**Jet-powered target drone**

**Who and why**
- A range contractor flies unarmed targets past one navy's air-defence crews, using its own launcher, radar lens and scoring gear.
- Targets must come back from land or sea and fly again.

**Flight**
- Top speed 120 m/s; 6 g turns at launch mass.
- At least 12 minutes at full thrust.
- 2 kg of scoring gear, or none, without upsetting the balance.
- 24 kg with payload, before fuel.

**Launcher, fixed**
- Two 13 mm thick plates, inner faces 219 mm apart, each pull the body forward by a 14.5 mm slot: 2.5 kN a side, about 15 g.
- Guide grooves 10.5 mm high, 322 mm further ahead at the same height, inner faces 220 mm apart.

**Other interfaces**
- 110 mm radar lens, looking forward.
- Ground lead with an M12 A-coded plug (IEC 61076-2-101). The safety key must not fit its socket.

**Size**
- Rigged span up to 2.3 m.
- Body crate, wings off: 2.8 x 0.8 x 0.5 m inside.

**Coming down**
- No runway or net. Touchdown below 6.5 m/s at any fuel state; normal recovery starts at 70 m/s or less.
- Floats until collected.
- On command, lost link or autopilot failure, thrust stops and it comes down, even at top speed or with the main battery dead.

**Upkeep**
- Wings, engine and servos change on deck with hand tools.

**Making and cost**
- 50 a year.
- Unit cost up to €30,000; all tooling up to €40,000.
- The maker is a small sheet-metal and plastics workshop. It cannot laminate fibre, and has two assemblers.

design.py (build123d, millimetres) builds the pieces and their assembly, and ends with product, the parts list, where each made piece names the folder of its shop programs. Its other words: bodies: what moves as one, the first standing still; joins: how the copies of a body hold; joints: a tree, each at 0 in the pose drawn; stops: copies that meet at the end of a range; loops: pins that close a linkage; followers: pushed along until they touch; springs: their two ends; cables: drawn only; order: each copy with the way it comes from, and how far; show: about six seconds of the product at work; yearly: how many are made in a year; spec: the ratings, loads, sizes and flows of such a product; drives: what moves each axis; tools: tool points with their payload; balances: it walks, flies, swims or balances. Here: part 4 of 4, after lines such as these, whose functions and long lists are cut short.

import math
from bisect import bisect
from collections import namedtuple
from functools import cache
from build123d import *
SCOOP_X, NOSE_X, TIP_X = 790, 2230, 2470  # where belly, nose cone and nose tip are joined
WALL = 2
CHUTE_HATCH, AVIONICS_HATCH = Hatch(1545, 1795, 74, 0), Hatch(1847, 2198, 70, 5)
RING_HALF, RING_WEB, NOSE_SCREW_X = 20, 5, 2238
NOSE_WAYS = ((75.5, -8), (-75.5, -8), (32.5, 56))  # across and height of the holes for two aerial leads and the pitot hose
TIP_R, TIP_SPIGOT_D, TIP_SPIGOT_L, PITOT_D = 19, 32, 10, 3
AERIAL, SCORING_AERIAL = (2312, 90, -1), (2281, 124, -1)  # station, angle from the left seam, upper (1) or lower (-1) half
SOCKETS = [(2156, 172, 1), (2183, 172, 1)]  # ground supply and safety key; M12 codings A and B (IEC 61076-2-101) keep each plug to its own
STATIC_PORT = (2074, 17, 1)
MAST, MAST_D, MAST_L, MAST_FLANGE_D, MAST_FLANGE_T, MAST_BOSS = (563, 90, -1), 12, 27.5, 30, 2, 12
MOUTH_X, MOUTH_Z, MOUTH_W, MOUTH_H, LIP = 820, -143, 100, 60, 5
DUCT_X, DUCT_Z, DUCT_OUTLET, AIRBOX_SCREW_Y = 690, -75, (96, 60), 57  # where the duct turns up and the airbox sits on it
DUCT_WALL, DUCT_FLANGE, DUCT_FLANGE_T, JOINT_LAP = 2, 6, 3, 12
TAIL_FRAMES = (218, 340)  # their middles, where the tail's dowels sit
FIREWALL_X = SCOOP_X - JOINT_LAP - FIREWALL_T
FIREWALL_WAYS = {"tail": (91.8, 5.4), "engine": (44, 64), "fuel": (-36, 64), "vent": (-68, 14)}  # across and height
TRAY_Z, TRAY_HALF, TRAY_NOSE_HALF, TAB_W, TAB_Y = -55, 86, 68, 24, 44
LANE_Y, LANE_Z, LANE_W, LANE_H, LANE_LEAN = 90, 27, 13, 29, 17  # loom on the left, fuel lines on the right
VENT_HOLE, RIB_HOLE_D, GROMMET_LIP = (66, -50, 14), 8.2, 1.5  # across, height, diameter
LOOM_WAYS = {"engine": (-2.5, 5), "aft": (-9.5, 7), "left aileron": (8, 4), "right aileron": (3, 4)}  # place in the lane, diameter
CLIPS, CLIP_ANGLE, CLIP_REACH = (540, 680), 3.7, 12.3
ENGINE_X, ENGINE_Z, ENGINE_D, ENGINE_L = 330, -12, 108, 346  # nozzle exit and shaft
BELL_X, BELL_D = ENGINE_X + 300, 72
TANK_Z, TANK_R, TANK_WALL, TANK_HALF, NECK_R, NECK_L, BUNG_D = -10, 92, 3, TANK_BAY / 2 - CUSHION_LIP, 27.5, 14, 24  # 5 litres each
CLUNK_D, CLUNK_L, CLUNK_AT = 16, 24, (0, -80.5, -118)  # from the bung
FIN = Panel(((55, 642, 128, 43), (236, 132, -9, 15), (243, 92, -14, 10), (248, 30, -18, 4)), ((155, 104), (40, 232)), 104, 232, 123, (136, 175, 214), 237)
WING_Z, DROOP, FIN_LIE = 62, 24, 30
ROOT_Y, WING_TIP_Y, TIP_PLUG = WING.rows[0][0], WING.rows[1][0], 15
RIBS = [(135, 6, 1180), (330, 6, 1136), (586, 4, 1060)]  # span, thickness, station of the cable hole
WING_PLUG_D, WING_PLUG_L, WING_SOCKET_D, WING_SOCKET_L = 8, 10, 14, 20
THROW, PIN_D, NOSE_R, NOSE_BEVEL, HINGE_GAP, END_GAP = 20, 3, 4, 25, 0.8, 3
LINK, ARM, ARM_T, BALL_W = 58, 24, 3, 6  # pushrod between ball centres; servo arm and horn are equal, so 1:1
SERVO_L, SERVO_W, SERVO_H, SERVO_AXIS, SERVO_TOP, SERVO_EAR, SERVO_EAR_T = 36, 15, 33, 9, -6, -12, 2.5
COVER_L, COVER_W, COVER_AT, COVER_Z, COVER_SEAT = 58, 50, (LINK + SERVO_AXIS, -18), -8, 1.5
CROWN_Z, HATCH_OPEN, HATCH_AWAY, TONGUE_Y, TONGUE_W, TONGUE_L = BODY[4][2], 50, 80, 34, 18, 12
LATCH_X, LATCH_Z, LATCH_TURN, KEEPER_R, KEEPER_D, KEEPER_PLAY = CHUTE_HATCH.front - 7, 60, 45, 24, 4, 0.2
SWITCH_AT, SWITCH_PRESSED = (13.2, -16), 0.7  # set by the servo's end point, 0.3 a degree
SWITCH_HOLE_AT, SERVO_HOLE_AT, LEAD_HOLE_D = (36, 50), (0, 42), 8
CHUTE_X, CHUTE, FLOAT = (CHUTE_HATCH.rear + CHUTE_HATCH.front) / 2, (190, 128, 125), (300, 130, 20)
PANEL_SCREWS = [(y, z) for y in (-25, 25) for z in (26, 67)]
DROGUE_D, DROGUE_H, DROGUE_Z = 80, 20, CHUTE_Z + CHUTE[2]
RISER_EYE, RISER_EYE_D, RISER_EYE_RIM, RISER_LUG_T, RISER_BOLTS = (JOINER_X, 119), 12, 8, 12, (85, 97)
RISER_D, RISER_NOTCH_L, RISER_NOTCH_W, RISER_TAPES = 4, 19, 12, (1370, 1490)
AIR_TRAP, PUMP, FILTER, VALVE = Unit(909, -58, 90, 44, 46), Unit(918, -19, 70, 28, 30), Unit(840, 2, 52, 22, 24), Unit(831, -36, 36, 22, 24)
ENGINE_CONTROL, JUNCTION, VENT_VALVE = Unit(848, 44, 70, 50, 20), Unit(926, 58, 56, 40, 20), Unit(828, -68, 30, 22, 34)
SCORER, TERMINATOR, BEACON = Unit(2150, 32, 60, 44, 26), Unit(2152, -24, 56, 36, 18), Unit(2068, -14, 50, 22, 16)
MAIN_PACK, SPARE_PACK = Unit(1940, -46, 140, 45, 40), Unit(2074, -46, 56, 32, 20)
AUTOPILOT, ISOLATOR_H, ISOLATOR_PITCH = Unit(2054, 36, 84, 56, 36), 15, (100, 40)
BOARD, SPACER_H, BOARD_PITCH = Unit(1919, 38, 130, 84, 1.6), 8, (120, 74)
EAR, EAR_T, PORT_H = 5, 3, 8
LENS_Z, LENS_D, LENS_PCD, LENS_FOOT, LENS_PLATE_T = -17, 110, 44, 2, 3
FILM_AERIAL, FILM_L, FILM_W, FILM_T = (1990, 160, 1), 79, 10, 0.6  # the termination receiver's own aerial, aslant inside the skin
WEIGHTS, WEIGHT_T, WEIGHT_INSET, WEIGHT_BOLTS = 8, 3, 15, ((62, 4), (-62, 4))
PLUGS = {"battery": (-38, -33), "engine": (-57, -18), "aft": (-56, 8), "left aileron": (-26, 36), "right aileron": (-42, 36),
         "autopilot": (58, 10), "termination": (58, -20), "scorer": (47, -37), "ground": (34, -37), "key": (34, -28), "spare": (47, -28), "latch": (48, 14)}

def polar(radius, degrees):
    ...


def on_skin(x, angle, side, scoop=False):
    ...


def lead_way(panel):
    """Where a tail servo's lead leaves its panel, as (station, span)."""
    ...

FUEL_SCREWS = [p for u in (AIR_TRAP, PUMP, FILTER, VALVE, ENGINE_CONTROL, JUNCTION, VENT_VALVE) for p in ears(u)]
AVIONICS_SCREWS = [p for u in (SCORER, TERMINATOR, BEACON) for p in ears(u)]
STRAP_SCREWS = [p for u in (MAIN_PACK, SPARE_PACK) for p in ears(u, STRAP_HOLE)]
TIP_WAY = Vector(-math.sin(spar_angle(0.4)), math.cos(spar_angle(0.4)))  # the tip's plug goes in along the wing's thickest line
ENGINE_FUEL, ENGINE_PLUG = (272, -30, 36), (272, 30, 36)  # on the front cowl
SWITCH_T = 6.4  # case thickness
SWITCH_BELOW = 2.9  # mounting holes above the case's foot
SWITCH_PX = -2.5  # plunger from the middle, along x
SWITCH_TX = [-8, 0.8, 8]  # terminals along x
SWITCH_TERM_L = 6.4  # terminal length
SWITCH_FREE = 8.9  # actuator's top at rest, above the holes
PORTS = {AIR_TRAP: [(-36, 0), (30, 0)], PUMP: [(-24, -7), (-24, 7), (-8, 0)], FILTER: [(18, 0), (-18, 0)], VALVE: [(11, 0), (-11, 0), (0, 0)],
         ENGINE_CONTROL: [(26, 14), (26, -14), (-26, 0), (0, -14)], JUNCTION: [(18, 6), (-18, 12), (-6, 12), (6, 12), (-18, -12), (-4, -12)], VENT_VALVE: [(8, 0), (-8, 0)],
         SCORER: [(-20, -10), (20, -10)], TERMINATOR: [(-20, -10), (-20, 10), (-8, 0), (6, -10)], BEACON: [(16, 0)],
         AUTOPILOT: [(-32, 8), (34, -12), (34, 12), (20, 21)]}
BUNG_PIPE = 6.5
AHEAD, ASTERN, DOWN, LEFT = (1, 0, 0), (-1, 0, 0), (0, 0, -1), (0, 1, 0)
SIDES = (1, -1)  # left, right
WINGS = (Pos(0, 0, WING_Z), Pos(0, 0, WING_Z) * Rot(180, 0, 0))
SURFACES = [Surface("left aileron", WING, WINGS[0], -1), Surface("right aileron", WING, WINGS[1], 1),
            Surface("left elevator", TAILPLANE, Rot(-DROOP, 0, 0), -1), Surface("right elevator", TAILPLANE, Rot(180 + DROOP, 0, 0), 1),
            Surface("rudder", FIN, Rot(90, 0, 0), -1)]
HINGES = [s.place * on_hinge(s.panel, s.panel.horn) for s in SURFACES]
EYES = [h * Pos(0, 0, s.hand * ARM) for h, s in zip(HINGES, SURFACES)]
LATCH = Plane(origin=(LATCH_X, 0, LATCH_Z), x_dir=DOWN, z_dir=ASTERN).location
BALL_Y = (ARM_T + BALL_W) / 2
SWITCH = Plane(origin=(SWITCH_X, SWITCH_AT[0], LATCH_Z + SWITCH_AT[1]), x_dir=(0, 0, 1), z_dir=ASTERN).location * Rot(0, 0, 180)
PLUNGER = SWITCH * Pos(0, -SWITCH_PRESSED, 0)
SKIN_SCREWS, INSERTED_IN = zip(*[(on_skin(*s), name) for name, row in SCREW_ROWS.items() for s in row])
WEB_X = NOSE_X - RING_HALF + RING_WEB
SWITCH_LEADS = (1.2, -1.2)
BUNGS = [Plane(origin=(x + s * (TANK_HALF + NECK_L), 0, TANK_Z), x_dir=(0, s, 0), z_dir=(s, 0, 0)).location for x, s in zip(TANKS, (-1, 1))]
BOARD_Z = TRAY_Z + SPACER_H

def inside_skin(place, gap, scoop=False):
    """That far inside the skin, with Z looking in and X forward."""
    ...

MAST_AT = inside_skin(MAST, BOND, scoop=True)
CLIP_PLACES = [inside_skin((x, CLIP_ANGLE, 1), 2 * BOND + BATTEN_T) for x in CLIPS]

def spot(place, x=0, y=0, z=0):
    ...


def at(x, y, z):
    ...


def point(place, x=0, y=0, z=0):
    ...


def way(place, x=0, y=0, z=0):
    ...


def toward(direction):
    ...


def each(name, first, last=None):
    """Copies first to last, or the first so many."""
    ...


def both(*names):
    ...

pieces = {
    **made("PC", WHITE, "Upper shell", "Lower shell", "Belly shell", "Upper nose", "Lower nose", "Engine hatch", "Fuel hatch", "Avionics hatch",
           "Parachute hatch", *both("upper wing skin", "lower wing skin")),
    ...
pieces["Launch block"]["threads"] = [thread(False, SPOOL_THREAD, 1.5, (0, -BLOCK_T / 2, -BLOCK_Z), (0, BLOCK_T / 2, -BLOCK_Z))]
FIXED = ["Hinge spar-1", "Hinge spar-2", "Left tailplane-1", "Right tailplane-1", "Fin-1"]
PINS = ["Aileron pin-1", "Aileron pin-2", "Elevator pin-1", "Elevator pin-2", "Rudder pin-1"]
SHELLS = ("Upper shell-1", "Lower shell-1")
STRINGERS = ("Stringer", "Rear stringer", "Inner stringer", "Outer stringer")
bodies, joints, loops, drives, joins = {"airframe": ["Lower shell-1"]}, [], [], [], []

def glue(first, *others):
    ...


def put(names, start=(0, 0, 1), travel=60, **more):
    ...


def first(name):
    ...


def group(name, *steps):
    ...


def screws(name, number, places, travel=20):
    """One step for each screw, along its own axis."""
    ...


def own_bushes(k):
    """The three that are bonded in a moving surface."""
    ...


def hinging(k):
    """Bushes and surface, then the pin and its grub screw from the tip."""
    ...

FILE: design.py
def linking(k):
    """Servo on its carrier, then the pushrod."""
    s, hinge, n = SURFACES[k], HINGES[k], k + 1
    out, side = way(hinge, y=1), way(hinge, z=s.hand)
    return [group(s.name + " servo", first(s.name.capitalize() + " servo carrier-1"), put([f"Servo case-{n}", f"Servo output-{n}"], way(hinge, z=-s.hand), 30),
                  put(each("Servo screw", 4 * n - 3, 4 * n), out, 30), put(f"Servo arm-{n}", out, 20), put(f"Arm screw-{n}", out, 15)),
            put(f"@{s.name} servo", side, 40), put(each("Carrier screw", 4 * n - 3, 4 * n), side, 20),
            group(s.name + " pushrod", first(f"Pushrod-{n}"), *[put(names, way(hinge, x=x), 20) for m, x in ((2 * n - 1, -1), (2 * n, 1))
                                                                for names in (f"Jam nut-{m}", [f"Rod end-{m}", f"Rod end ball-{m}"])]),
            put(f"@{s.name} pushrod", side, 30), put(each("Link bolt", 2 * n - 1, 2 * n), out, 16), put(each("Link nut", 2 * n - 1, 2 * n), way(hinge, y=-1), 8)]


for k, (s, hinge) in enumerate(zip(SURFACES, HINGES)):
    n, moving = k + 1, s.name.capitalize() + "-1"
    axis = toward(way(hinge, y=-s.hand))  # a positive turn raises the trailing edge
    bodies[s.name] = [moving, PINS[k], f"Grub screw-{n}", f"Control horn-{n}", *own_bushes(k)] + [f"{p}-{2 * n - 1}" for p in ("Rod end ball", "Link bolt", "Link nut")]
    bodies[s.name + " arm"] = [f"{p}-{n}" for p in ("Servo output", "Servo arm", "Arm screw")] + [f"{p}-{2 * n}" for p in ("Rod end ball", "Link bolt", "Link nut")]
    bodies[s.name + " pushrod"] = [f"Pushrod-{n}"] + each("Rod end", 2 * n - 1, 2 * n) + each("Jam nut", 2 * n - 1, 2 * n)
    joints += [{"name": s.name, "type": "hinge", "on": "airframe", "moves": s.name, "at": point(hinge), "axis": axis, "range": [-THROW, THROW]},
               {"name": s.name + " servo", "type": "hinge", "on": "airframe", "moves": s.name + " arm", "at": point(hinge, LINK), "axis": axis},
               {"name": s.name + " link", "type": "hinge", "on": s.name + " arm", "moves": s.name + " pushrod", "at": point(EYES[k], LINK, BALL_Y), "axis": axis}]
    loops.append({"between": [s.name + " pushrod", s.name], "at": point(EYES[k], 0, BALL_Y), "axis": axis})
    # the air asks 0.6 N m at full throw and 70 m/s; faster than that the autopilot cuts the throw, to 7 degrees at 120 m/s
    drives.append({"joint": s.name, "by": [f"Servo case-{n}", f"Servo output-{n}"], "rated": 0.9, "peak": 2.4, "speed": 300, "brake": False})
    glue(moving, f"Control horn-{n}", *own_bushes(k))
    glue(FIXED[k], *each("Hinge bush", 3 * n - 2, 3 * n))

bodies.update({"rotor": ["Turbojet rotor-1"], "hatch": ["Parachute hatch-1", "Hatch frame-1", "Keeper pin-1"], "plunger": ["Latch switch plunger-1"],
               "latch": ["Servo output-6", "Servo arm-6", "Latch hook-1", "Hook screw-1", "Hook bolt-1"]})
joints += [
    {"name": "engine shaft", "type": "hinge", "on": "airframe", "moves": "rotor", "at": at(ENGINE_X + 160, 0, ENGINE_Z), "axis": toward(AHEAD)},
    {"name": "latch", "type": "hinge", "on": "airframe", "moves": "latch", "at": point(LATCH), "axis": toward(ASTERN), "range": [0, LATCH_TURN]},
    # The hatch has no pin: it tips on its rear edge until its tongues slip out, and leaves with the drogue, to which it is tied.
    {"name": "parachute hatch", "type": "turn-slide", "on": "airframe", "moves": "hatch", "at": at(CHUTE_HATCH.rear, 0, CROWN_Z), "about": toward((0, -1, 0)),
     "axis": toward((0.6, 0, 0.8)), "range": {"turn": [0, HATCH_OPEN], "slide": [0, HATCH_AWAY]}, "comes_out": True,
     "after": {"latch": LATCH_TURN, "parachute hatch.turn": HATCH_OPEN}, "holds_by": ["Latch hook-1", "Keeper pin-1"]},
    {"name": "latch switch", "type": "slide", "on": "airframe", "moves": "plunger", "at": point(PLUNGER, SWITCH_PX, SWITCH_FREE, SWITCH_T / 2), "axis": toward(way(PLUNGER, y=1)),
     "range": [SWITCH_PRESSED - 1, SWITCH_PRESSED]}]
drives += [{"joint": "engine shaft", "by": ["Turbojet case-1", "Turbojet rotor-1"], "rated": 5, "peak": 6, "speed": 132000 * 6, "brake": False},  # gas drives it
           {"joint": "latch", "by": ["Servo case-6", "Servo output-6"], "rated": 0.9, "peak": 2.4, "speed": 300, "brake": False}]

# Epoxy throughout, and a high-temperature retaining compound (230 C) for the dowels in the tail frames; the exhaust is TIG welded.
# Screws in metal threads take threadlocker. Sockets and aerials are bedded in sealant under their nuts.
glue("Upper shell-1", "Lower shell-1", "Belly shell-1", "Engine sill-1", "Fuel sill-1", "Avionics sill-1", *each("Hatch rail", 2), "Service socket-1", "Key socket-1",
     *each("Riser tape", 2), "Termination aerial-1")
for name, lower, upper in (("rear tail", "Belly shell-1", "Upper shell-1"), ("front tail", "Belly shell-1", "Upper shell-1"), ("avionics", *SHELLS),
                           ("nose", "Lower nose-1", "Upper nose-1")):
    for piece in both(f"{name} batten-1"):
        glue(piece, lower, upper)
glue("Left front tail batten-1", *each("Loom clip", 2))
glue("Firewall-1", "Intake-1", "Upper shell-1")
glue("Joiner tube-1", "Riser lug-1", *each("Joiner saddle", 2))
glue("Airbox-1", "Airbox gasket-1")
glue("Parachute box-1", "Parachute floor-1", *each("Hatch rail", 2))
for shell in SHELLS:
    glue(shell, "Nose ring-1", "Avionics bulkhead-1", *each("Main frame", 2), *each("Tank bulkhead", 2), *each("Rear seam strip", 2), *each("Front seam strip", 2))
glue("Belly shell-1", "Intake-1", "Engine frame-1", "Front tail frame-1", "Rear tail frame-1", "Drain mast-1")
glue("Upper shell-1", "Front tail frame-1", "Rear tail frame-1", "Fin-1")
glue("Intake-1", "Lower shell-1", "Intake duct-1", "Fuel tray-1")
glue("Lower nose-1", "Upper nose-1", "Nose tip-1", "Telemetry aerial-1", "Scoring aerial-1")
for name in ("Engine", "Fuel", "Avionics"):
    glue(f"{name} sill-1", f"{name} gasket-1")
glue("Tank bulkhead-1", "Fuel tray-1")
glue("Tank bulkhead-2", "Parachute floor-1")
glue("Avionics bulkhead-1", "Parachute floor-1", "Avionics tray-1", "Latch bracket-1", *each("Tray ledge", 2))
glue("Tray ledge-1", "Parachute floor-1")
glue("Tray ledge-2", "Avionics tray-1")
glue("Nose ring-1", "Avionics tray-1", "Nose gasket-1")
glue("Parachute floor-1", "Flotation block-1")
glue("Hatch frame-1", "Parachute hatch-1", "Keeper pin-1")
for k, fixed in enumerate(FIXED[2:]):
    for frame, dowel in zip(("Rear tail frame-1", "Front tail frame-1"), each("Tail dowel", 2 * k + 1, 2 * k + 2)):
        glue(dowel, fixed, frame)
glue("Belly shell-1", *FIXED[2:4])
for n, side in enumerate(("Left", "Right"), 1):
    ribs = [f"{p} rib-{n}" for p in ("Root", "Joiner", "Aileron")]
    inside = ribs + [f"{p}-{n}" for p in ("Front spar", "Rear spar", *STRINGERS, "Inner edge batten", "Outer edge batten", "Joiner sleeve", "Hinge spar", "Wing tip")] + [f"{side} servo box-1"]
    glue(f"{side} lower wing skin-1", f"{side} upper wing skin-1", *inside)
    glue(f"{side} upper wing skin-1", *inside)
    glue(f"Front spar-{n}", *ribs)
    glue(f"Rear spar-{n}", *ribs)
    glue(f"Root rib-{n}", f"Joiner sleeve-{n}", f"Wing plug-{n}")
    glue(f"Joiner rib-{n}", f"Joiner sleeve-{n}")
    glue(f"Tip pod-{n}", f"Pod tail-{n}")
    glue(f"Wing tip-{n}", f"Pod fins-{n}")
    glue(f"{side} rear fillet-1", f"Wing socket-{n}")
    glue("Upper shell-1", f"{side} front fillet-1", f"{side} rear fillet-1")
    glue(f"{side} front fillet-1", f"{side} rear fillet-1", f"Incidence bush-{n}")
    joins += [[f"Incidence pin-{n}", f"Root rib-{n}", "press"], [f"Tank bung-{n}", f"Fuel tank-{n}", "press"]]  # the bung is swollen by its screw
    joins += [[insert, f"Wing tip-{n}", "press"] for insert in each("Pod insert", 2 * n - 1, 2 * n)]
joins += [[f"Skin insert-{k}", name, "press"] for k, name in enumerate(INSERTED_IN, 1)]  # all inserts are knurled and set in hot
joins += [[insert, "Intake duct-1", "press"] for insert in each("Duct insert", 2)]
joins += [[f"{name} seal-1", "Avionics bulkhead-1", "press"] for name in ("Loom", "Servo lead", "Switch lead")]
joins += [["Exhaust flange-1", "Exhaust pipe-1", "weld"], ["Exhaust flange-1", "Exhaust shroud-1", "weld"], ["Exhaust wrap-1", "Exhaust shroud-1", "tie"],
          ["Nozzle wrap-1", "Turbojet case-1", "tie"], ["Parachute-1", "Parachute box-1", "rests"]]


def wing(k):
    """Ribs and spars are tenoned together, laid in the skin that lies down and closed in; then the wing is tipped and hinged."""
    n, side, place = k + 1, ("Left", "Right")[k], WINGS[k]
    up, out, inward = way(place, z=1), way(place, y=1), way(place, y=-1)
    under, over = (f"{side} lower wing skin-1", f"{side} upper wing skin-1")[::1 - 2 * k]
    return [group(side + " wing", first(under), *[put(f"{p} edge batten-{n}", Vector(ASTERN) + Vector(up), 30) for p in ("Inner", "Outer")],
                  group(side + " spars", first(f"Joiner rib-{n}"), put(f"Rib grommet-{n}", out, 12), put(f"Rear spar-{n}", ASTERN, 20), put(f"Aileron rib-{n}", out, 15),
                        put(f"Front spar-{n}", AHEAD, 20), put(f"Root rib-{n}", inward, 15), put(f"Incidence pin-{n}", inward, 30), put(f"Wing plug-{n}", out, 30)),
                  put(f"@{side} spars", up), put(f"Joiner sleeve-{n}", up),
                  put([*[f"{p}-{n}" for p in STRINGERS], f"Hinge spar-{n}", f"{side} servo box-1"], up), put(over, up),
                  put(f"Wing tip-{n}", way(place, *TIP_WAY), 30), put(each("Pod insert", 2 * n - 1, 2 * n), out, 15), put(f"Pod fins-{n}", out, 60), *hinging(k), *linking(k),
                  group(side + " pod", first(f"Tip pod-{n}"), put(f"Pod tail-{n}", ASTERN, 20)), put(f"@{side} pod", out, 40), put(each("Pod screw", 2 * n - 1, 2 * n), out, 45)),
            put(f"{side} rear fillet-1", out, 270), put(f"{side} front fillet-1", out, 100), put([f"Incidence bush-{n}", f"Wing socket-{n}"], out, 25),
            put(f"@{side} wing", out, 240), put(f"Wing screw-{n}", DOWN, 45)]


def tail(k):
    s = SURFACES[k]
    return [group(s.name + " panel", first(FIXED[k]), *hinging(k), *linking(k)),
            put(each("Tail dowel", 2 * k - 3, 2 * k - 2), way(s.place, y=1), 70), put(f"@{s.name} panel", way(s.place, y=1), 90)]


def inserts(name):
    return [put(f"Skin insert-{k}", way(p, z=1), 12) for k, (p, owner) in enumerate(zip(SKIN_SCREWS, INSERTED_IN), 1) if owner == name]


def rubbers(k):
    """Grommets and cushion of the kth frame round the tanks."""
    return put(each("Lane grommet", 2 * k - 1, 2 * k) + [f"Tank cushion-{k}"], (ASTERN, AHEAD)[1 - k % 2], 12)


def tank(n, out):
    """The clunk goes in through the neck, on its hose."""
    return [put(f"Fuel tank-{n}", out, 30), {"put": [f"Fuel clunk-{n}"], "path": [toward((0, 0, -CLUNK_AT[1])), toward(Vector(out) * 160)]}, put(f"Tank bung-{n}", out, 25)]


def backing(name):
    return [put(piece, (0, -s, 1), 20) for piece, s in zip(both(f"{name} batten-1"), SIDES)]


# The engine goes in through its hatch, nozzle first, and swings down onto the beams.
ENGINE_OUT = {"turn": {"at": at(317, 0, 306), "axis": toward((0, -1, 0)), "angle": 27},
              "path": [toward((x, 0, z)) for x, z in (polar(100, 35), polar(300, 64))]}
order = [
    first("Intake-1"), put("Intake duct-1", ASTERN, 30), put(each("Duct insert", 2), travel=12), put("Lower shell-1", AHEAD, 40), *backing("avionics"),
    group("belly", first("Belly shell-1"), put("Drain mast-1", way(MAST_AT, z=1), 40), *backing("rear tail"), *backing("front tail"), put(each("Loom clip", 2), way(CLIP_PLACES[0], z=1), 20)),
    put("@belly", DOWN, 200),
    group("skeleton",
          first("Main frame-2"),
          group("carry-through", first("Joiner tube-1"), put("Riser lug-1", LEFT, 80), *[put(f"Joiner saddle-{n}", (0, s, 0), 30) for n, s in enumerate(SIDES, 1)]),
          put("@carry-through", ASTERN, 20), put(each("Launch block", 2), ASTERN, 20), put(each("Frame bolt", 11, 20), AHEAD, 20),
          put("Main frame-1", ASTERN, 20), put(each("Frame bolt", 10), ASTERN, 20), rubbers(1), rubbers(2),
          *tank(1, ASTERN), group("rear bulkhead", first("Tank bulkhead-1"), rubbers(3)), put("@rear bulkhead", ASTERN, 40),
          *tank(2, AHEAD), group("front bulkhead", first("Tank bulkhead-2"), rubbers(4)),
          put("@front bulkhead", AHEAD, 40),
          group("fuel tray", first("Fuel tray-1"),
                put([f"{p}-1" for p in ("Air trap", "Fuel pump", "Fuel filter", "Stop valve", "Vent valve", "Engine controller", "Loom junction")]),
                put(each("Tray screw", len(FUEL_SCREWS)))), put("@fuel tray", ASTERN, 60),
          put("Parachute floor-1", AHEAD, 20), put("Flotation block-1", DOWN, 30),
          group("parachute box", first("Parachute box-1"), {"put": ["Box panel-1"], "path": [toward((-20, 0, 0)), toward((0, 0, 100))]},
                put(each("Panel screw", len(PANEL_SCREWS)), ASTERN, 20)),
          put("@parachute box", travel=170),
          group("latch", first("Latch bracket-1"), put(["Servo case-6", "Servo output-6"], ASTERN, 40), put(each("Servo screw", 21, 24), ASTERN, 20),
                put("Servo arm-6", ASTERN, 15), put("Latch hook-1", ASTERN, 15), put(["Hook screw-1", "Hook bolt-1"], ASTERN, 15),
                put(["Latch switch-1", "Latch switch terminals-1", "Latch switch plunger-1"], LEFT, 30), put(each("Switch screw", 2), ASTERN, 20),
                put("Avionics bulkhead-1", AHEAD, 30), put(["Loom seal-1", "Servo lead seal-1", "Switch lead seal-1"], AHEAD, 12),
                put("Tray ledge-1", ASTERN, 10), put("Tray ledge-2", AHEAD, 10)),
          put("@latch", AHEAD, 50), put("Parachute-1", travel=180),
          # The frame is latched, and its skin bonded on last, flush with the shell. In service the hatch is hooked in, pressed down, and latched by the servo.
          group("hatch frame", first("Hatch frame-1"), put("Keeper pin-1", AHEAD, 25), put("Drogue-1", DOWN, 20)),
          {"put": ["@hatch frame"], "path": [toward((-6, 0, 0)), toward((0, 0, 60))]},
          group("avionics", first("Avionics tray-1"), put(each("Board spacer", 4) + each("Isolator", 4)),
                put([f"{p}-1" for p in ("Distribution board", "Autopilot", "Main pack", "Termination pack", "Scoring unit", "Termination receiver", "Beacon")]),
                put(["Main pack strap-1", "Termination pack strap-1"]),
                put(each("Board screw", 4) + each("Autopilot screw", 4) + each("Tray screw", len(FUEL_SCREWS) + 1, len(FUEL_SCREWS + AVIONICS_SCREWS + STRAP_SCREWS)))),
          put("@avionics", AHEAD, 30),
          group("nose ring", first("Nose ring-1"), *inserts("Nose ring-1"), put("Nose gasket-1", AHEAD, 15),
                put(each("Weight bolt", 2), ASTERN, 50), *[put(name, AHEAD, 45) for name in each("Trim weight", WEIGHTS)],
                group("reflector", first("Reflector plate-1"), put("Radar reflector-1", AHEAD, 20), put(each("Reflector screw", 3), ASTERN, 20)),
                put("@reflector", AHEAD, 30), put(each("Weight washer", 2), AHEAD, 20), put(each("Lock nut", 3, 4), AHEAD, 20)),
          put("@nose ring", AHEAD, 20),
          *[step for n, s in enumerate(SIDES, 1) for step in (put([f"Rear seam strip-{n}", f"Front seam strip-{n}"], (0, s, 0), 20), put(f"Guide pin-{n}", (0, s, 0), 20),
                                                             put(f"Lock nut-{n}", (0, -s, 0), 12))]),
    put("@skeleton", travel=230),
    group("firewall", first("Firewall-1"), put(each("Firewall grommet", len(FIREWALL_WAYS)), ASTERN, 10)),
    {"put": ["@firewall"], "path": [toward((-4, 0, 0)), toward((0, 0, 130))]},
    group("engine bay", first("Front tail frame-1"), put(each("Engine beam", 2), AHEAD, 20), put(each("Beam bolt", 2), ASTERN, 25),
          put("Engine frame-1", AHEAD, 20), put(each("Frame bolt", 21, 22) + ["Vent grommet-1"], AHEAD, 20),
          group("exhaust", first("Exhaust flange-1"), put("Exhaust pipe-1", ASTERN, 20), put("Exhaust shroud-1", ASTERN, 350), put("Exhaust wrap-1", ASTERN, 340)),
          put(each("Flange washer", 4), ASTERN, 10), put("@exhaust", ASTERN, 20), put(each("Flange screw", 4), ASTERN, 20), put("Rear tail frame-1", ASTERN, 240)),
    put("@engine bay", travel=200),
    *[group(f"{name} sill", first(f"{name} sill-1"), *inserts(f"{name} sill-1"), put(f"{name} gasket-1")) for name in ("Engine", "Fuel", "Avionics")],
    group("upper shell", first("Upper shell-1"), *[put(f"@{name} sill", DOWN, 120) for name in ("Engine", "Fuel", "Avionics")], put(each("Hatch rail", 2), DOWN, 120),
          put("Termination aerial-1", way(inside_skin(FILM_AERIAL, 0), z=1), 20),
          *[put(name, way(on_skin(*s), z=1), 25) for name, s in zip(("Service socket-1", "Key socket-1"), SOCKETS)],
          *screws("Socket nut", 1, [inside_skin(s, 0) for s in SOCKETS])),
    put("@upper shell", travel=130), put(each("Riser tape", 2), travel=10),
    group("engine", first(["Turbojet case-1", "Turbojet rotor-1"]), put("Nozzle wrap-1", ASTERN, 80)),
    {"put": ["@engine"], **ENGINE_OUT}, put(each("Frame bolt", 23, 26), travel=20),
    group("airbox", first("Airbox-1"), put("Airbox gasket-1", ASTERN, 10)),
    {"put": ["@airbox"], "path": [toward((48, 0, 10)), toward((0, 0, 60)), toward((-20, 0, 0)), toward((0, 0, 130))]}, put(each("Airbox screw", 2), travel=15),
    put("Launch spool-1", LEFT, 30), put("Launch spool-2", (0, -1, 0), 30), put("Wing joiner-1", LEFT, 480),
    *[step for k in (2, 3, 4) for step in tail(k)], *wing(0), *wing(1),
    put(["Parachute hatch-1", "Engine hatch-1", "Fuel hatch-1", "Avionics hatch-1"]),
    group("nose", first("Lower nose-1"),
          *[put(f"{name} aerial-1", way(on_skin(*place), z=1), 20) for name, place in (("Telemetry", AERIAL), ("Scoring", SCORING_AERIAL))],
          *screws("Aerial nut", 1, [inside_skin(a, 0) for a in (AERIAL, SCORING_AERIAL)]), *backing("nose"), put("Upper nose-1"), put("Nose tip-1", AHEAD, 20)),
    put("@nose", AHEAD, 140), *screws("Skin screw", 1, SKIN_SCREWS, 15),
    *[put(name, way(on_skin(*s), z=1), 15) for name, s in zip(("Socket cap-1", "Safety key-1"), SOCKETS)],
]


def cable(d, finish, *corners):
    """Straight runs between the corners, joined by bends of just over three diameters' radius."""
    points = [Vector(c) for c in corners]
    ways = [(b - a).normalized() for a, b in zip(points, points[1:])]
    backs = [0, *(3.1 * d * math.tan(math.radians(u.get_angle(v)) / 2) for u, v in zip(ways, ways[1:])), 0]
    return {"d": d, "finish": finish, "through": [["airframe", at(*p), toward(w)] for k, w in enumerate(ways)
                                                  for p in (points[k] + w * backs[k], points[k + 1] - w * backs[k + 1])]}


def rising(x, y, foot, top):
    return [(x, y, foot), (x, y, top)]


def port(unit, k, top, shift=0):
    """Out of a unit's port, and up to that height."""
    x, y = PORTS[unit][k]
    return rising(unit.x + x, unit.y + y + shift, TRAY_Z + unit.height + PORT_H + ISOLATOR_H * (unit is AUTOPILOT), top)


def plug(name, top, shift=0):
    return rising(BOARD.x + PLUGS[name][0] + shift, BOARD.y + PLUGS[name][1], BOARD_Z + BOARD.height, top)


def lane(side, shift, x0, x1):
    """Along the left (1) or right (-1) lane, that far above its middle."""
    y, z = polar(shift, 90 + LANE_LEAN)
    return [(x, side * (LANE_Y + y), LANE_Z + z) for x in (x0, x1)]


def bung(k, side, reach):
    return [spot(BUNGS[k], side * BUNG_PIPE, 0, z) for z in (12, 12 + reach)]


def into(place, depth, reach):
    """From inside the skin to the back of a fitting."""
    return [spot(on_skin(*place), z=-z) for z in (depth + reach, depth)]


def servo_lead(k):
    return [spot(HINGES[k], COVER_AT[0] + x, y) for x, y in (((1, -57), (0, -46)) if SURFACES[k].panel is FIN else ((0, -58),)) + ((0, SERVO_TOP - SERVO_H),)]


def tail_lead(k, y, z):
    """Through a window of the front tail frame, then out through the skin."""
    x, span = lead_way(SURFACES[k].panel)
    return [(TAIL_FRAMES[1] + s * 22, y, z) for s in (1, -1)] + [spot(SURFACES[k].place, x, r) for r in (66, span + 12 * (SURFACES[k].panel is FIN))] + servo_lead(k)


def clipped(turn):
    """Through the firewall and the clips of the engine bay, on that side of their middle."""
    y, z = polar(2.2, turn)
    return [spot(CLIP_PLACES[0], x - CLIPS[0], y, CLIP_REACH + z) for x in (FIREWALL_X + 70, CLIPS[0] - 25)]


def firewall_way(name):
    return (FIREWALL_X - 30, *FIREWALL_WAYS[name])


def riser_leg(side):
    """From the bag, up through the notch in the hatch, and aft along the spine to the eye."""
    y, z = side * (RISER_D / 2 + 0.3), CROWN_Z + RISER_D / 2 + 0.15
    return [(CHUTE_X - CHUTE[0] / 2 + 9, y, DROGUE_Z - 3.4), (CHUTE_HATCH.rear + 10, y, z), (RISER_EYE[0] + 70, y, z),
            *[(RISER_EYE[0] + x, side * 20, RISER_EYE[1]) for x in (28, 0)]]


def nose_way(k, start):
    return [(x, *NOSE_WAYS[k]) for x in (start, NOSE_X + RING_HALF + 8)]


def loom(name, top, start, end):
    """From the board's plug, through its seal and along the left lane."""
    return plug(name, top) + lane(1, LOOM_WAYS[name][0], start, end)


def to_wing_plug(side):
    x = RIBS[0][2]
    return [(x - 32, side * 70, WING_Z), (x, side * 70, WING_Z), (x, side * (ROOT_Y - WING_SOCKET_L), WING_Z)]


LOOM, POWER, COAX, HOSE, ARAMID = "black rubber", "red rubber", "#b8865a plastic", "#d9c93c plastic", "#c9b25a fabric"
POLES, VENT, FEED = ((1, POWER), (-1, LOOM)), 1, -1
# Rails
#   11.1 V from the main pack, 30 A at most, through the distribution board. The 16 A relay feeds every drive but the latch:
#     fuse 15 A: engine controller, 8 A at start (engine feed); it drives the starter, the igniter and the pump, and reads speed and temperature (engine lead)
#     fuse 10 A: two step-downs to 7.4 V 5 A; one for the two aileron servos (aileron leads), one for the three tail servos (aft loom), 1.5 A each at stall
#     fuse 2 A: stop valve, 0.3 A (aft loom)
#   fuse 3 A and the key's first bridge: the relay's coil; scoring unit, 0.3 A; step-down to 5 V 1 A for the autopilot; step-down to 6.5 V 2 A for the recovery rail
#   recovery rail, through a diode from that step-down and one from the 7.4 V termination pack (fuse 3 A, the key's second bridge):
#     latch servo, and termination receiver with the beacon; either pack alone opens the hatch
#   the ground socket feeds avionics and recovery rail but not the relay's coil, and charges both packs, each through a diode
# Signals: each servo has its driver and encoder inside; the pulses for servos, latch and throttle cross the board. The receiver reads the latch switch.
# Stop: the receiver's contact holds the relay in. On the range officer's command, loss of link or loss of the autopilot's heartbeat (as when the main pack fails)
# it drops the relay, which kills starter, igniter, pump, valve and surfaces, and then it opens the latch. If the receiver itself dies, the relay
# drops and the latch servo, whose fail-safe position is open, lets go. The key is the master switch: with it out, both packs are cut off.
CABLES = [
    *[cable(4, finish, *rising(BOARD.x + PLUGS["battery"][0] + pole * 3.6, MAIN_PACK.y + 17, TRAY_Z + MAIN_PACK.height, 4), *plug("battery", 4, pole * 3.6)[::-1])
      for pole, finish in POLES],
    cable(5, POWER, *loom("engine", 14, 1862, 878), *port(ENGINE_CONTROL, 0, 0)[::-1]),  # engine feed
    cable(7, LOOM, *loom("aft", -20, 1868, 956), *port(JUNCTION, 0, -6)[::-1]),  # aft loom
    cable(4, LOOM, *loom("left aileron", 12, 1893, RIBS[0][2] - 32), *to_wing_plug(1)),
    cable(4, LOOM, *loom("right aileron", 4, 1879, 1130), (1130, 55, 80), (1130, 0, 96), (1140, -52, 82), *to_wing_plug(-1)),
    *[cable(4, LOOM, *[spot(WINGS[k], x, y) for x, y in ((RIBS[0][2], ROOT_Y + 12), (RIBS[0][2], ROOT_Y + 30), *((x, y + t / 2) for y, t, x in RIBS[1:]))], *servo_lead(k))
      for k in (0, 1)],
    cable(3.5, LOOM, *port(JUNCTION, 1, -15), *clipped(180), *tail_lead(2, 78, 6)),
    cable(3.5, LOOM, *port(JUNCTION, 2, -8), *clipped(60), (450, 80, 24), (400, 62, 52), *tail_lead(4, 36, 68)),
    cable(3.5, LOOM, *port(JUNCTION, 3, -1), *clipped(-60), (465, 86, 44), (440, 38, 88), (425, -38, 88), (405, -80, 40), *tail_lead(3, -78, 6)),
    cable(3, LOOM, *port(JUNCTION, 4, -12), *port(ENGINE_CONTROL, 1, -12)[::-1]),  # throttle
    cable(3, LOOM, *port(JUNCTION, 5, 26), *port(VALVE, 2, 26)[::-1]),
    cable(4, POWER, *port(ENGINE_CONTROL, 3, 13), *port(PUMP, 2, 13)[::-1]),
    cable(6, LOOM, *port(ENGINE_CONTROL, 2, 64), firewall_way("engine"),
          *rising(ENGINE_X + ENGINE_PLUG[0], ENGINE_PLUG[1], ENGINE_Z + ENGINE_PLUG[2] + 18, 64)[::-1]),  # engine lead
    cable(6, LOOM, *plug("autopilot", 25), *port(AUTOPILOT, 0, 25)[::-1]),
    cable(4, LOOM, *plug("termination", 13), *port(TERMINATOR, 1, 13)[::-1]),
    cable(4, LOOM, *plug("scorer", 21), *port(SCORER, 0, 21)[::-1]),
    cable(4, LOOM, *plug("ground", 29), (2090, -52, 29), *into(SOCKETS[0], 16, 18)),
    cable(4, LOOM, *plug("key", 36), (2135, -44, 36), *into(SOCKETS[1], 16, 18)),
    *[cable(2, finish, *rising(SPARE_PACK.x - 20, SPARE_PACK.y + pole * 13, TRAY_Z + SPARE_PACK.height, -6 - 2 * pole), *plug("spare", -6 - 2 * pole, pole * 1.25)[::-1])
      for pole, finish in POLES],
    cable(3, LOOM, *port(BEACON, 0, -12), *port(TERMINATOR, 0, -12)[::-1]),
    cable(3, LOOM, *plug("latch", 42), *[spot(LATCH, 18, 0, z) for z in (-95, SERVO_TOP - SERVO_H)]),  # latch servo
    *[cable(1.5, LOOM, *[(x + shift, y, z) for x, y, z in port(TERMINATOR, 2, 54 + shift)], *[(x, SWITCH_HOLE_AT[0], SWITCH_HOLE_AT[1] + shift) for x in (1880, 1812)],
            *[spot(SWITCH, x, y, SWITCH_T / 2) for y in (-21, -SWITCH_BELOW - SWITCH_TERM_L)]) for x, shift in zip(SWITCH_TX, SWITCH_LEADS)],  # latch switch
    cable(2.5, COAX, *port(AUTOPILOT, 2, 16), *nose_way(0, 2170), (2285, 62, -48), (2300, 35, -72), *into(AERIAL, 8, 9)),
    cable(2.5, COAX, *port(SCORER, 1, NOSE_WAYS[1][1]), *nose_way(1, 2190), (2268, -58, -46), *into(SCORING_AERIAL, 8, 9)),
    cable(2.5, COAX, *port(TERMINATOR, 3, -18), (2100, -78, -18), (2030, -80, -10), *into(FILM_AERIAL, WALL + FILM_T / 2 + 4, 14)),
    cable(PITOT_D - 0.1, "clear", *port(AUTOPILOT, 1, NOSE_WAYS[2][1]), *nose_way(2, 2190), (2325, 0, 43), (2425, 0, 0), (TIP_X, 0, 0)),  # pitot hose
    cable(PITOT_D - 0.1, "clear", *port(AUTOPILOT, 3, 24), *into(STATIC_PORT, 1, 16)),  # static hose
    # Fuel: mast, vent valve, rear tank, front tank, air trap, pump, filter, stop valve, engine. The rear tank empties first, which moves the balance forward.
    # Each hose is wired onto its barb, or bonded into the mast. The tanks are filled backward through the air trap's valve, until the mast overflows.
    cable(6, HOSE, *bung(0, VENT, 22), (935, -22, 40), *port(VENT_VALVE, 0, 40)[::-1]),
    cable(6, HOSE, *port(VENT_VALVE, 1, FIREWALL_WAYS["vent"][1]), firewall_way("vent"), *[(x, -VENT_HOLE[0], VENT_HOLE[1]) for x in (660, 556)],
          spot(MAST_AT, z=50), spot(MAST_AT, z=MAST_BOSS)),
    cable(6, HOSE, *bung(0, FEED, 36), (925, BUNG_PIPE, 60), (925, -64, 60), *lane(-1, 7, 950, 1552), *bung(1, VENT, 38)[::-1]),
    cable(6, HOSE, *bung(1, FEED, 23), *lane(-1, -7, 1537, 972), *port(AIR_TRAP, 1, 36)[::-1]),
    *[cable(6, HOSE, *[spot(b, *p) for p in ((FEED * BUNG_PIPE, 0, -16), (FEED * BUNG_PIPE, 0, -45), (0, CLUNK_AT[1], -85), CLUNK_AT)]) for b in BUNGS],  # pickups
    *[cable(6, HOSE, *[spot(b, VENT * BUNG_PIPE, y, z) for y, z in ((0, -16), (0, -34), (TANK_R - 8, -40 - TANK_R / 2))]) for b in BUNGS],  # stiff vent tubes, up to the roof
    cable(6, HOSE, *port(AIR_TRAP, 0, 20), *port(PUMP, 0, 20)[::-1]),
    cable(6, HOSE, *port(PUMP, 1, 3), *port(FILTER, 0, 3)[::-1]),
    cable(6, HOSE, *port(FILTER, 1, -3), *port(VALVE, 0, -3)[::-1]),
    cable(6, HOSE, *port(VALVE, 1, 64), firewall_way("fuel"), *rising(ENGINE_X + ENGINE_FUEL[0], ENGINE_FUEL[1], ENGINE_Z + ENGINE_FUEL[2] + 18, 64)[::-1]),
    # aramid riser, two legs of 9 kN, looped through the lug; under the canopy the aircraft hangs 15 degrees nose high, and meets the water tail first
    cable(RISER_D, ARAMID, *riser_leg(1), *riser_leg(-1)[::-1]),
    cable(3, ARAMID, (CHUTE_X + DROGUE_D / 2, 0, DROGUE_Z + 12), *rising(CHUTE_X + DROGUE_D / 2 + 22, 0, DROGUE_Z, DROGUE_Z + 12)[::-1]),  # the drogue's bridle, to the bag
]

product = {
    "name": "Jet aerial target",
    "yearly": 50,
    "balances": True,  # it flies, and has no undercarriage: on deck it lies in a cradle or on the launcher
    "pieces": pieces,
    "bodies": bodies,
    "joins": joins,
    "joints": joints,
    "loops": loops,
    "drives": drives,
    "stops": [{"joint": "parachute hatch.turn", "at": 0, "between": ["Parachute hatch-1", "Hatch rail-1"]}],
    "followers": [{"joint": "latch switch", "between": ["Latch switch plunger-1", "Latch hook-1"], "toward": 1}],
    "springs": [{"copy": "Drogue-1", "from": ["airframe", at(CHUTE_X, 0, DROGUE_Z)], "to": ["hatch", at(CHUTE_X, 0, DROGUE_Z + DROGUE_H)]}],
    "cables": CABLES,
    "order": order,
    "tools": [{"on": "Nose ring-1", "at": at(WEB_X, 0, LENS_Z), "payload_kg": 2}],  # scoring and tracking equipment, in place of trim weights
    "show": [{"move": {"engine shaft": 720, "left elevator": -THROW, "right elevator": -THROW}, "seconds": 1},
             {"move": {"engine shaft": 1440, "left elevator": 0, "right elevator": 0, "left aileron": THROW, "right aileron": -THROW, "rudder": THROW}, "seconds": 1},
             {"move": {"engine shaft": 2520, "left aileron": -THROW, "right aileron": THROW, "rudder": -THROW}, "seconds": 1.5},
             {"move": {"engine shaft": 2880, "left aileron": 0, "right aileron": 0, "rudder": 0, "left elevator": THROW / 2, "right elevator": THROW / 2}, "seconds": 1},
             {"move": {"latch": LATCH_TURN}, "seconds": 0.5},
             {"move": {"parachute hatch.turn": HATCH_OPEN}, "seconds": 0.6}, {"move": {"parachute hatch.slide": HATCH_AWAY}, "seconds": 0.4}],
    "spec": {"grams": 24000,
             "volts": 11.1, "size": [2070, 2530, 440],
             "flows": [{"of": "air", "in": at(MOUTH_X - LIP, 0, MOUTH_Z), "out": at(DUCT_X, 0, DUCT_Z + DUCT_FLANGE_T), "bore": 45},
                       {"of": "air", "in": at(MOUTH_X - LIP, 0, MOUTH_Z), "out": at(BELL_X, 0, ENGINE_Z + 25), "bore": 18}],  # the ring round the starter
             "loads": [{"on": "Turbojet case-1", "newtons": 240, "way": toward(AHEAD)},
                       *[{"on": "Riser lug-1", "newtons": 4000, "way": toward(pull), "at": at(RISER_EYE[0], 0, RISER_EYE[1])}
                         for pull in (ASTERN, (0, 0, 1))],  # the reefed canopy's opening shock at top speed, as it swings from astern to overhead
                       *[{"on": spool, "newtons": 2500, "way": toward(AHEAD)} for spool in each("Launch spool", 2)],  # launch, 15 g
                       {"on": "Wing joiner-1", "newtons": 2100, "way": [0, 0, 1]}]},  # lift in a turn of 6 g
}
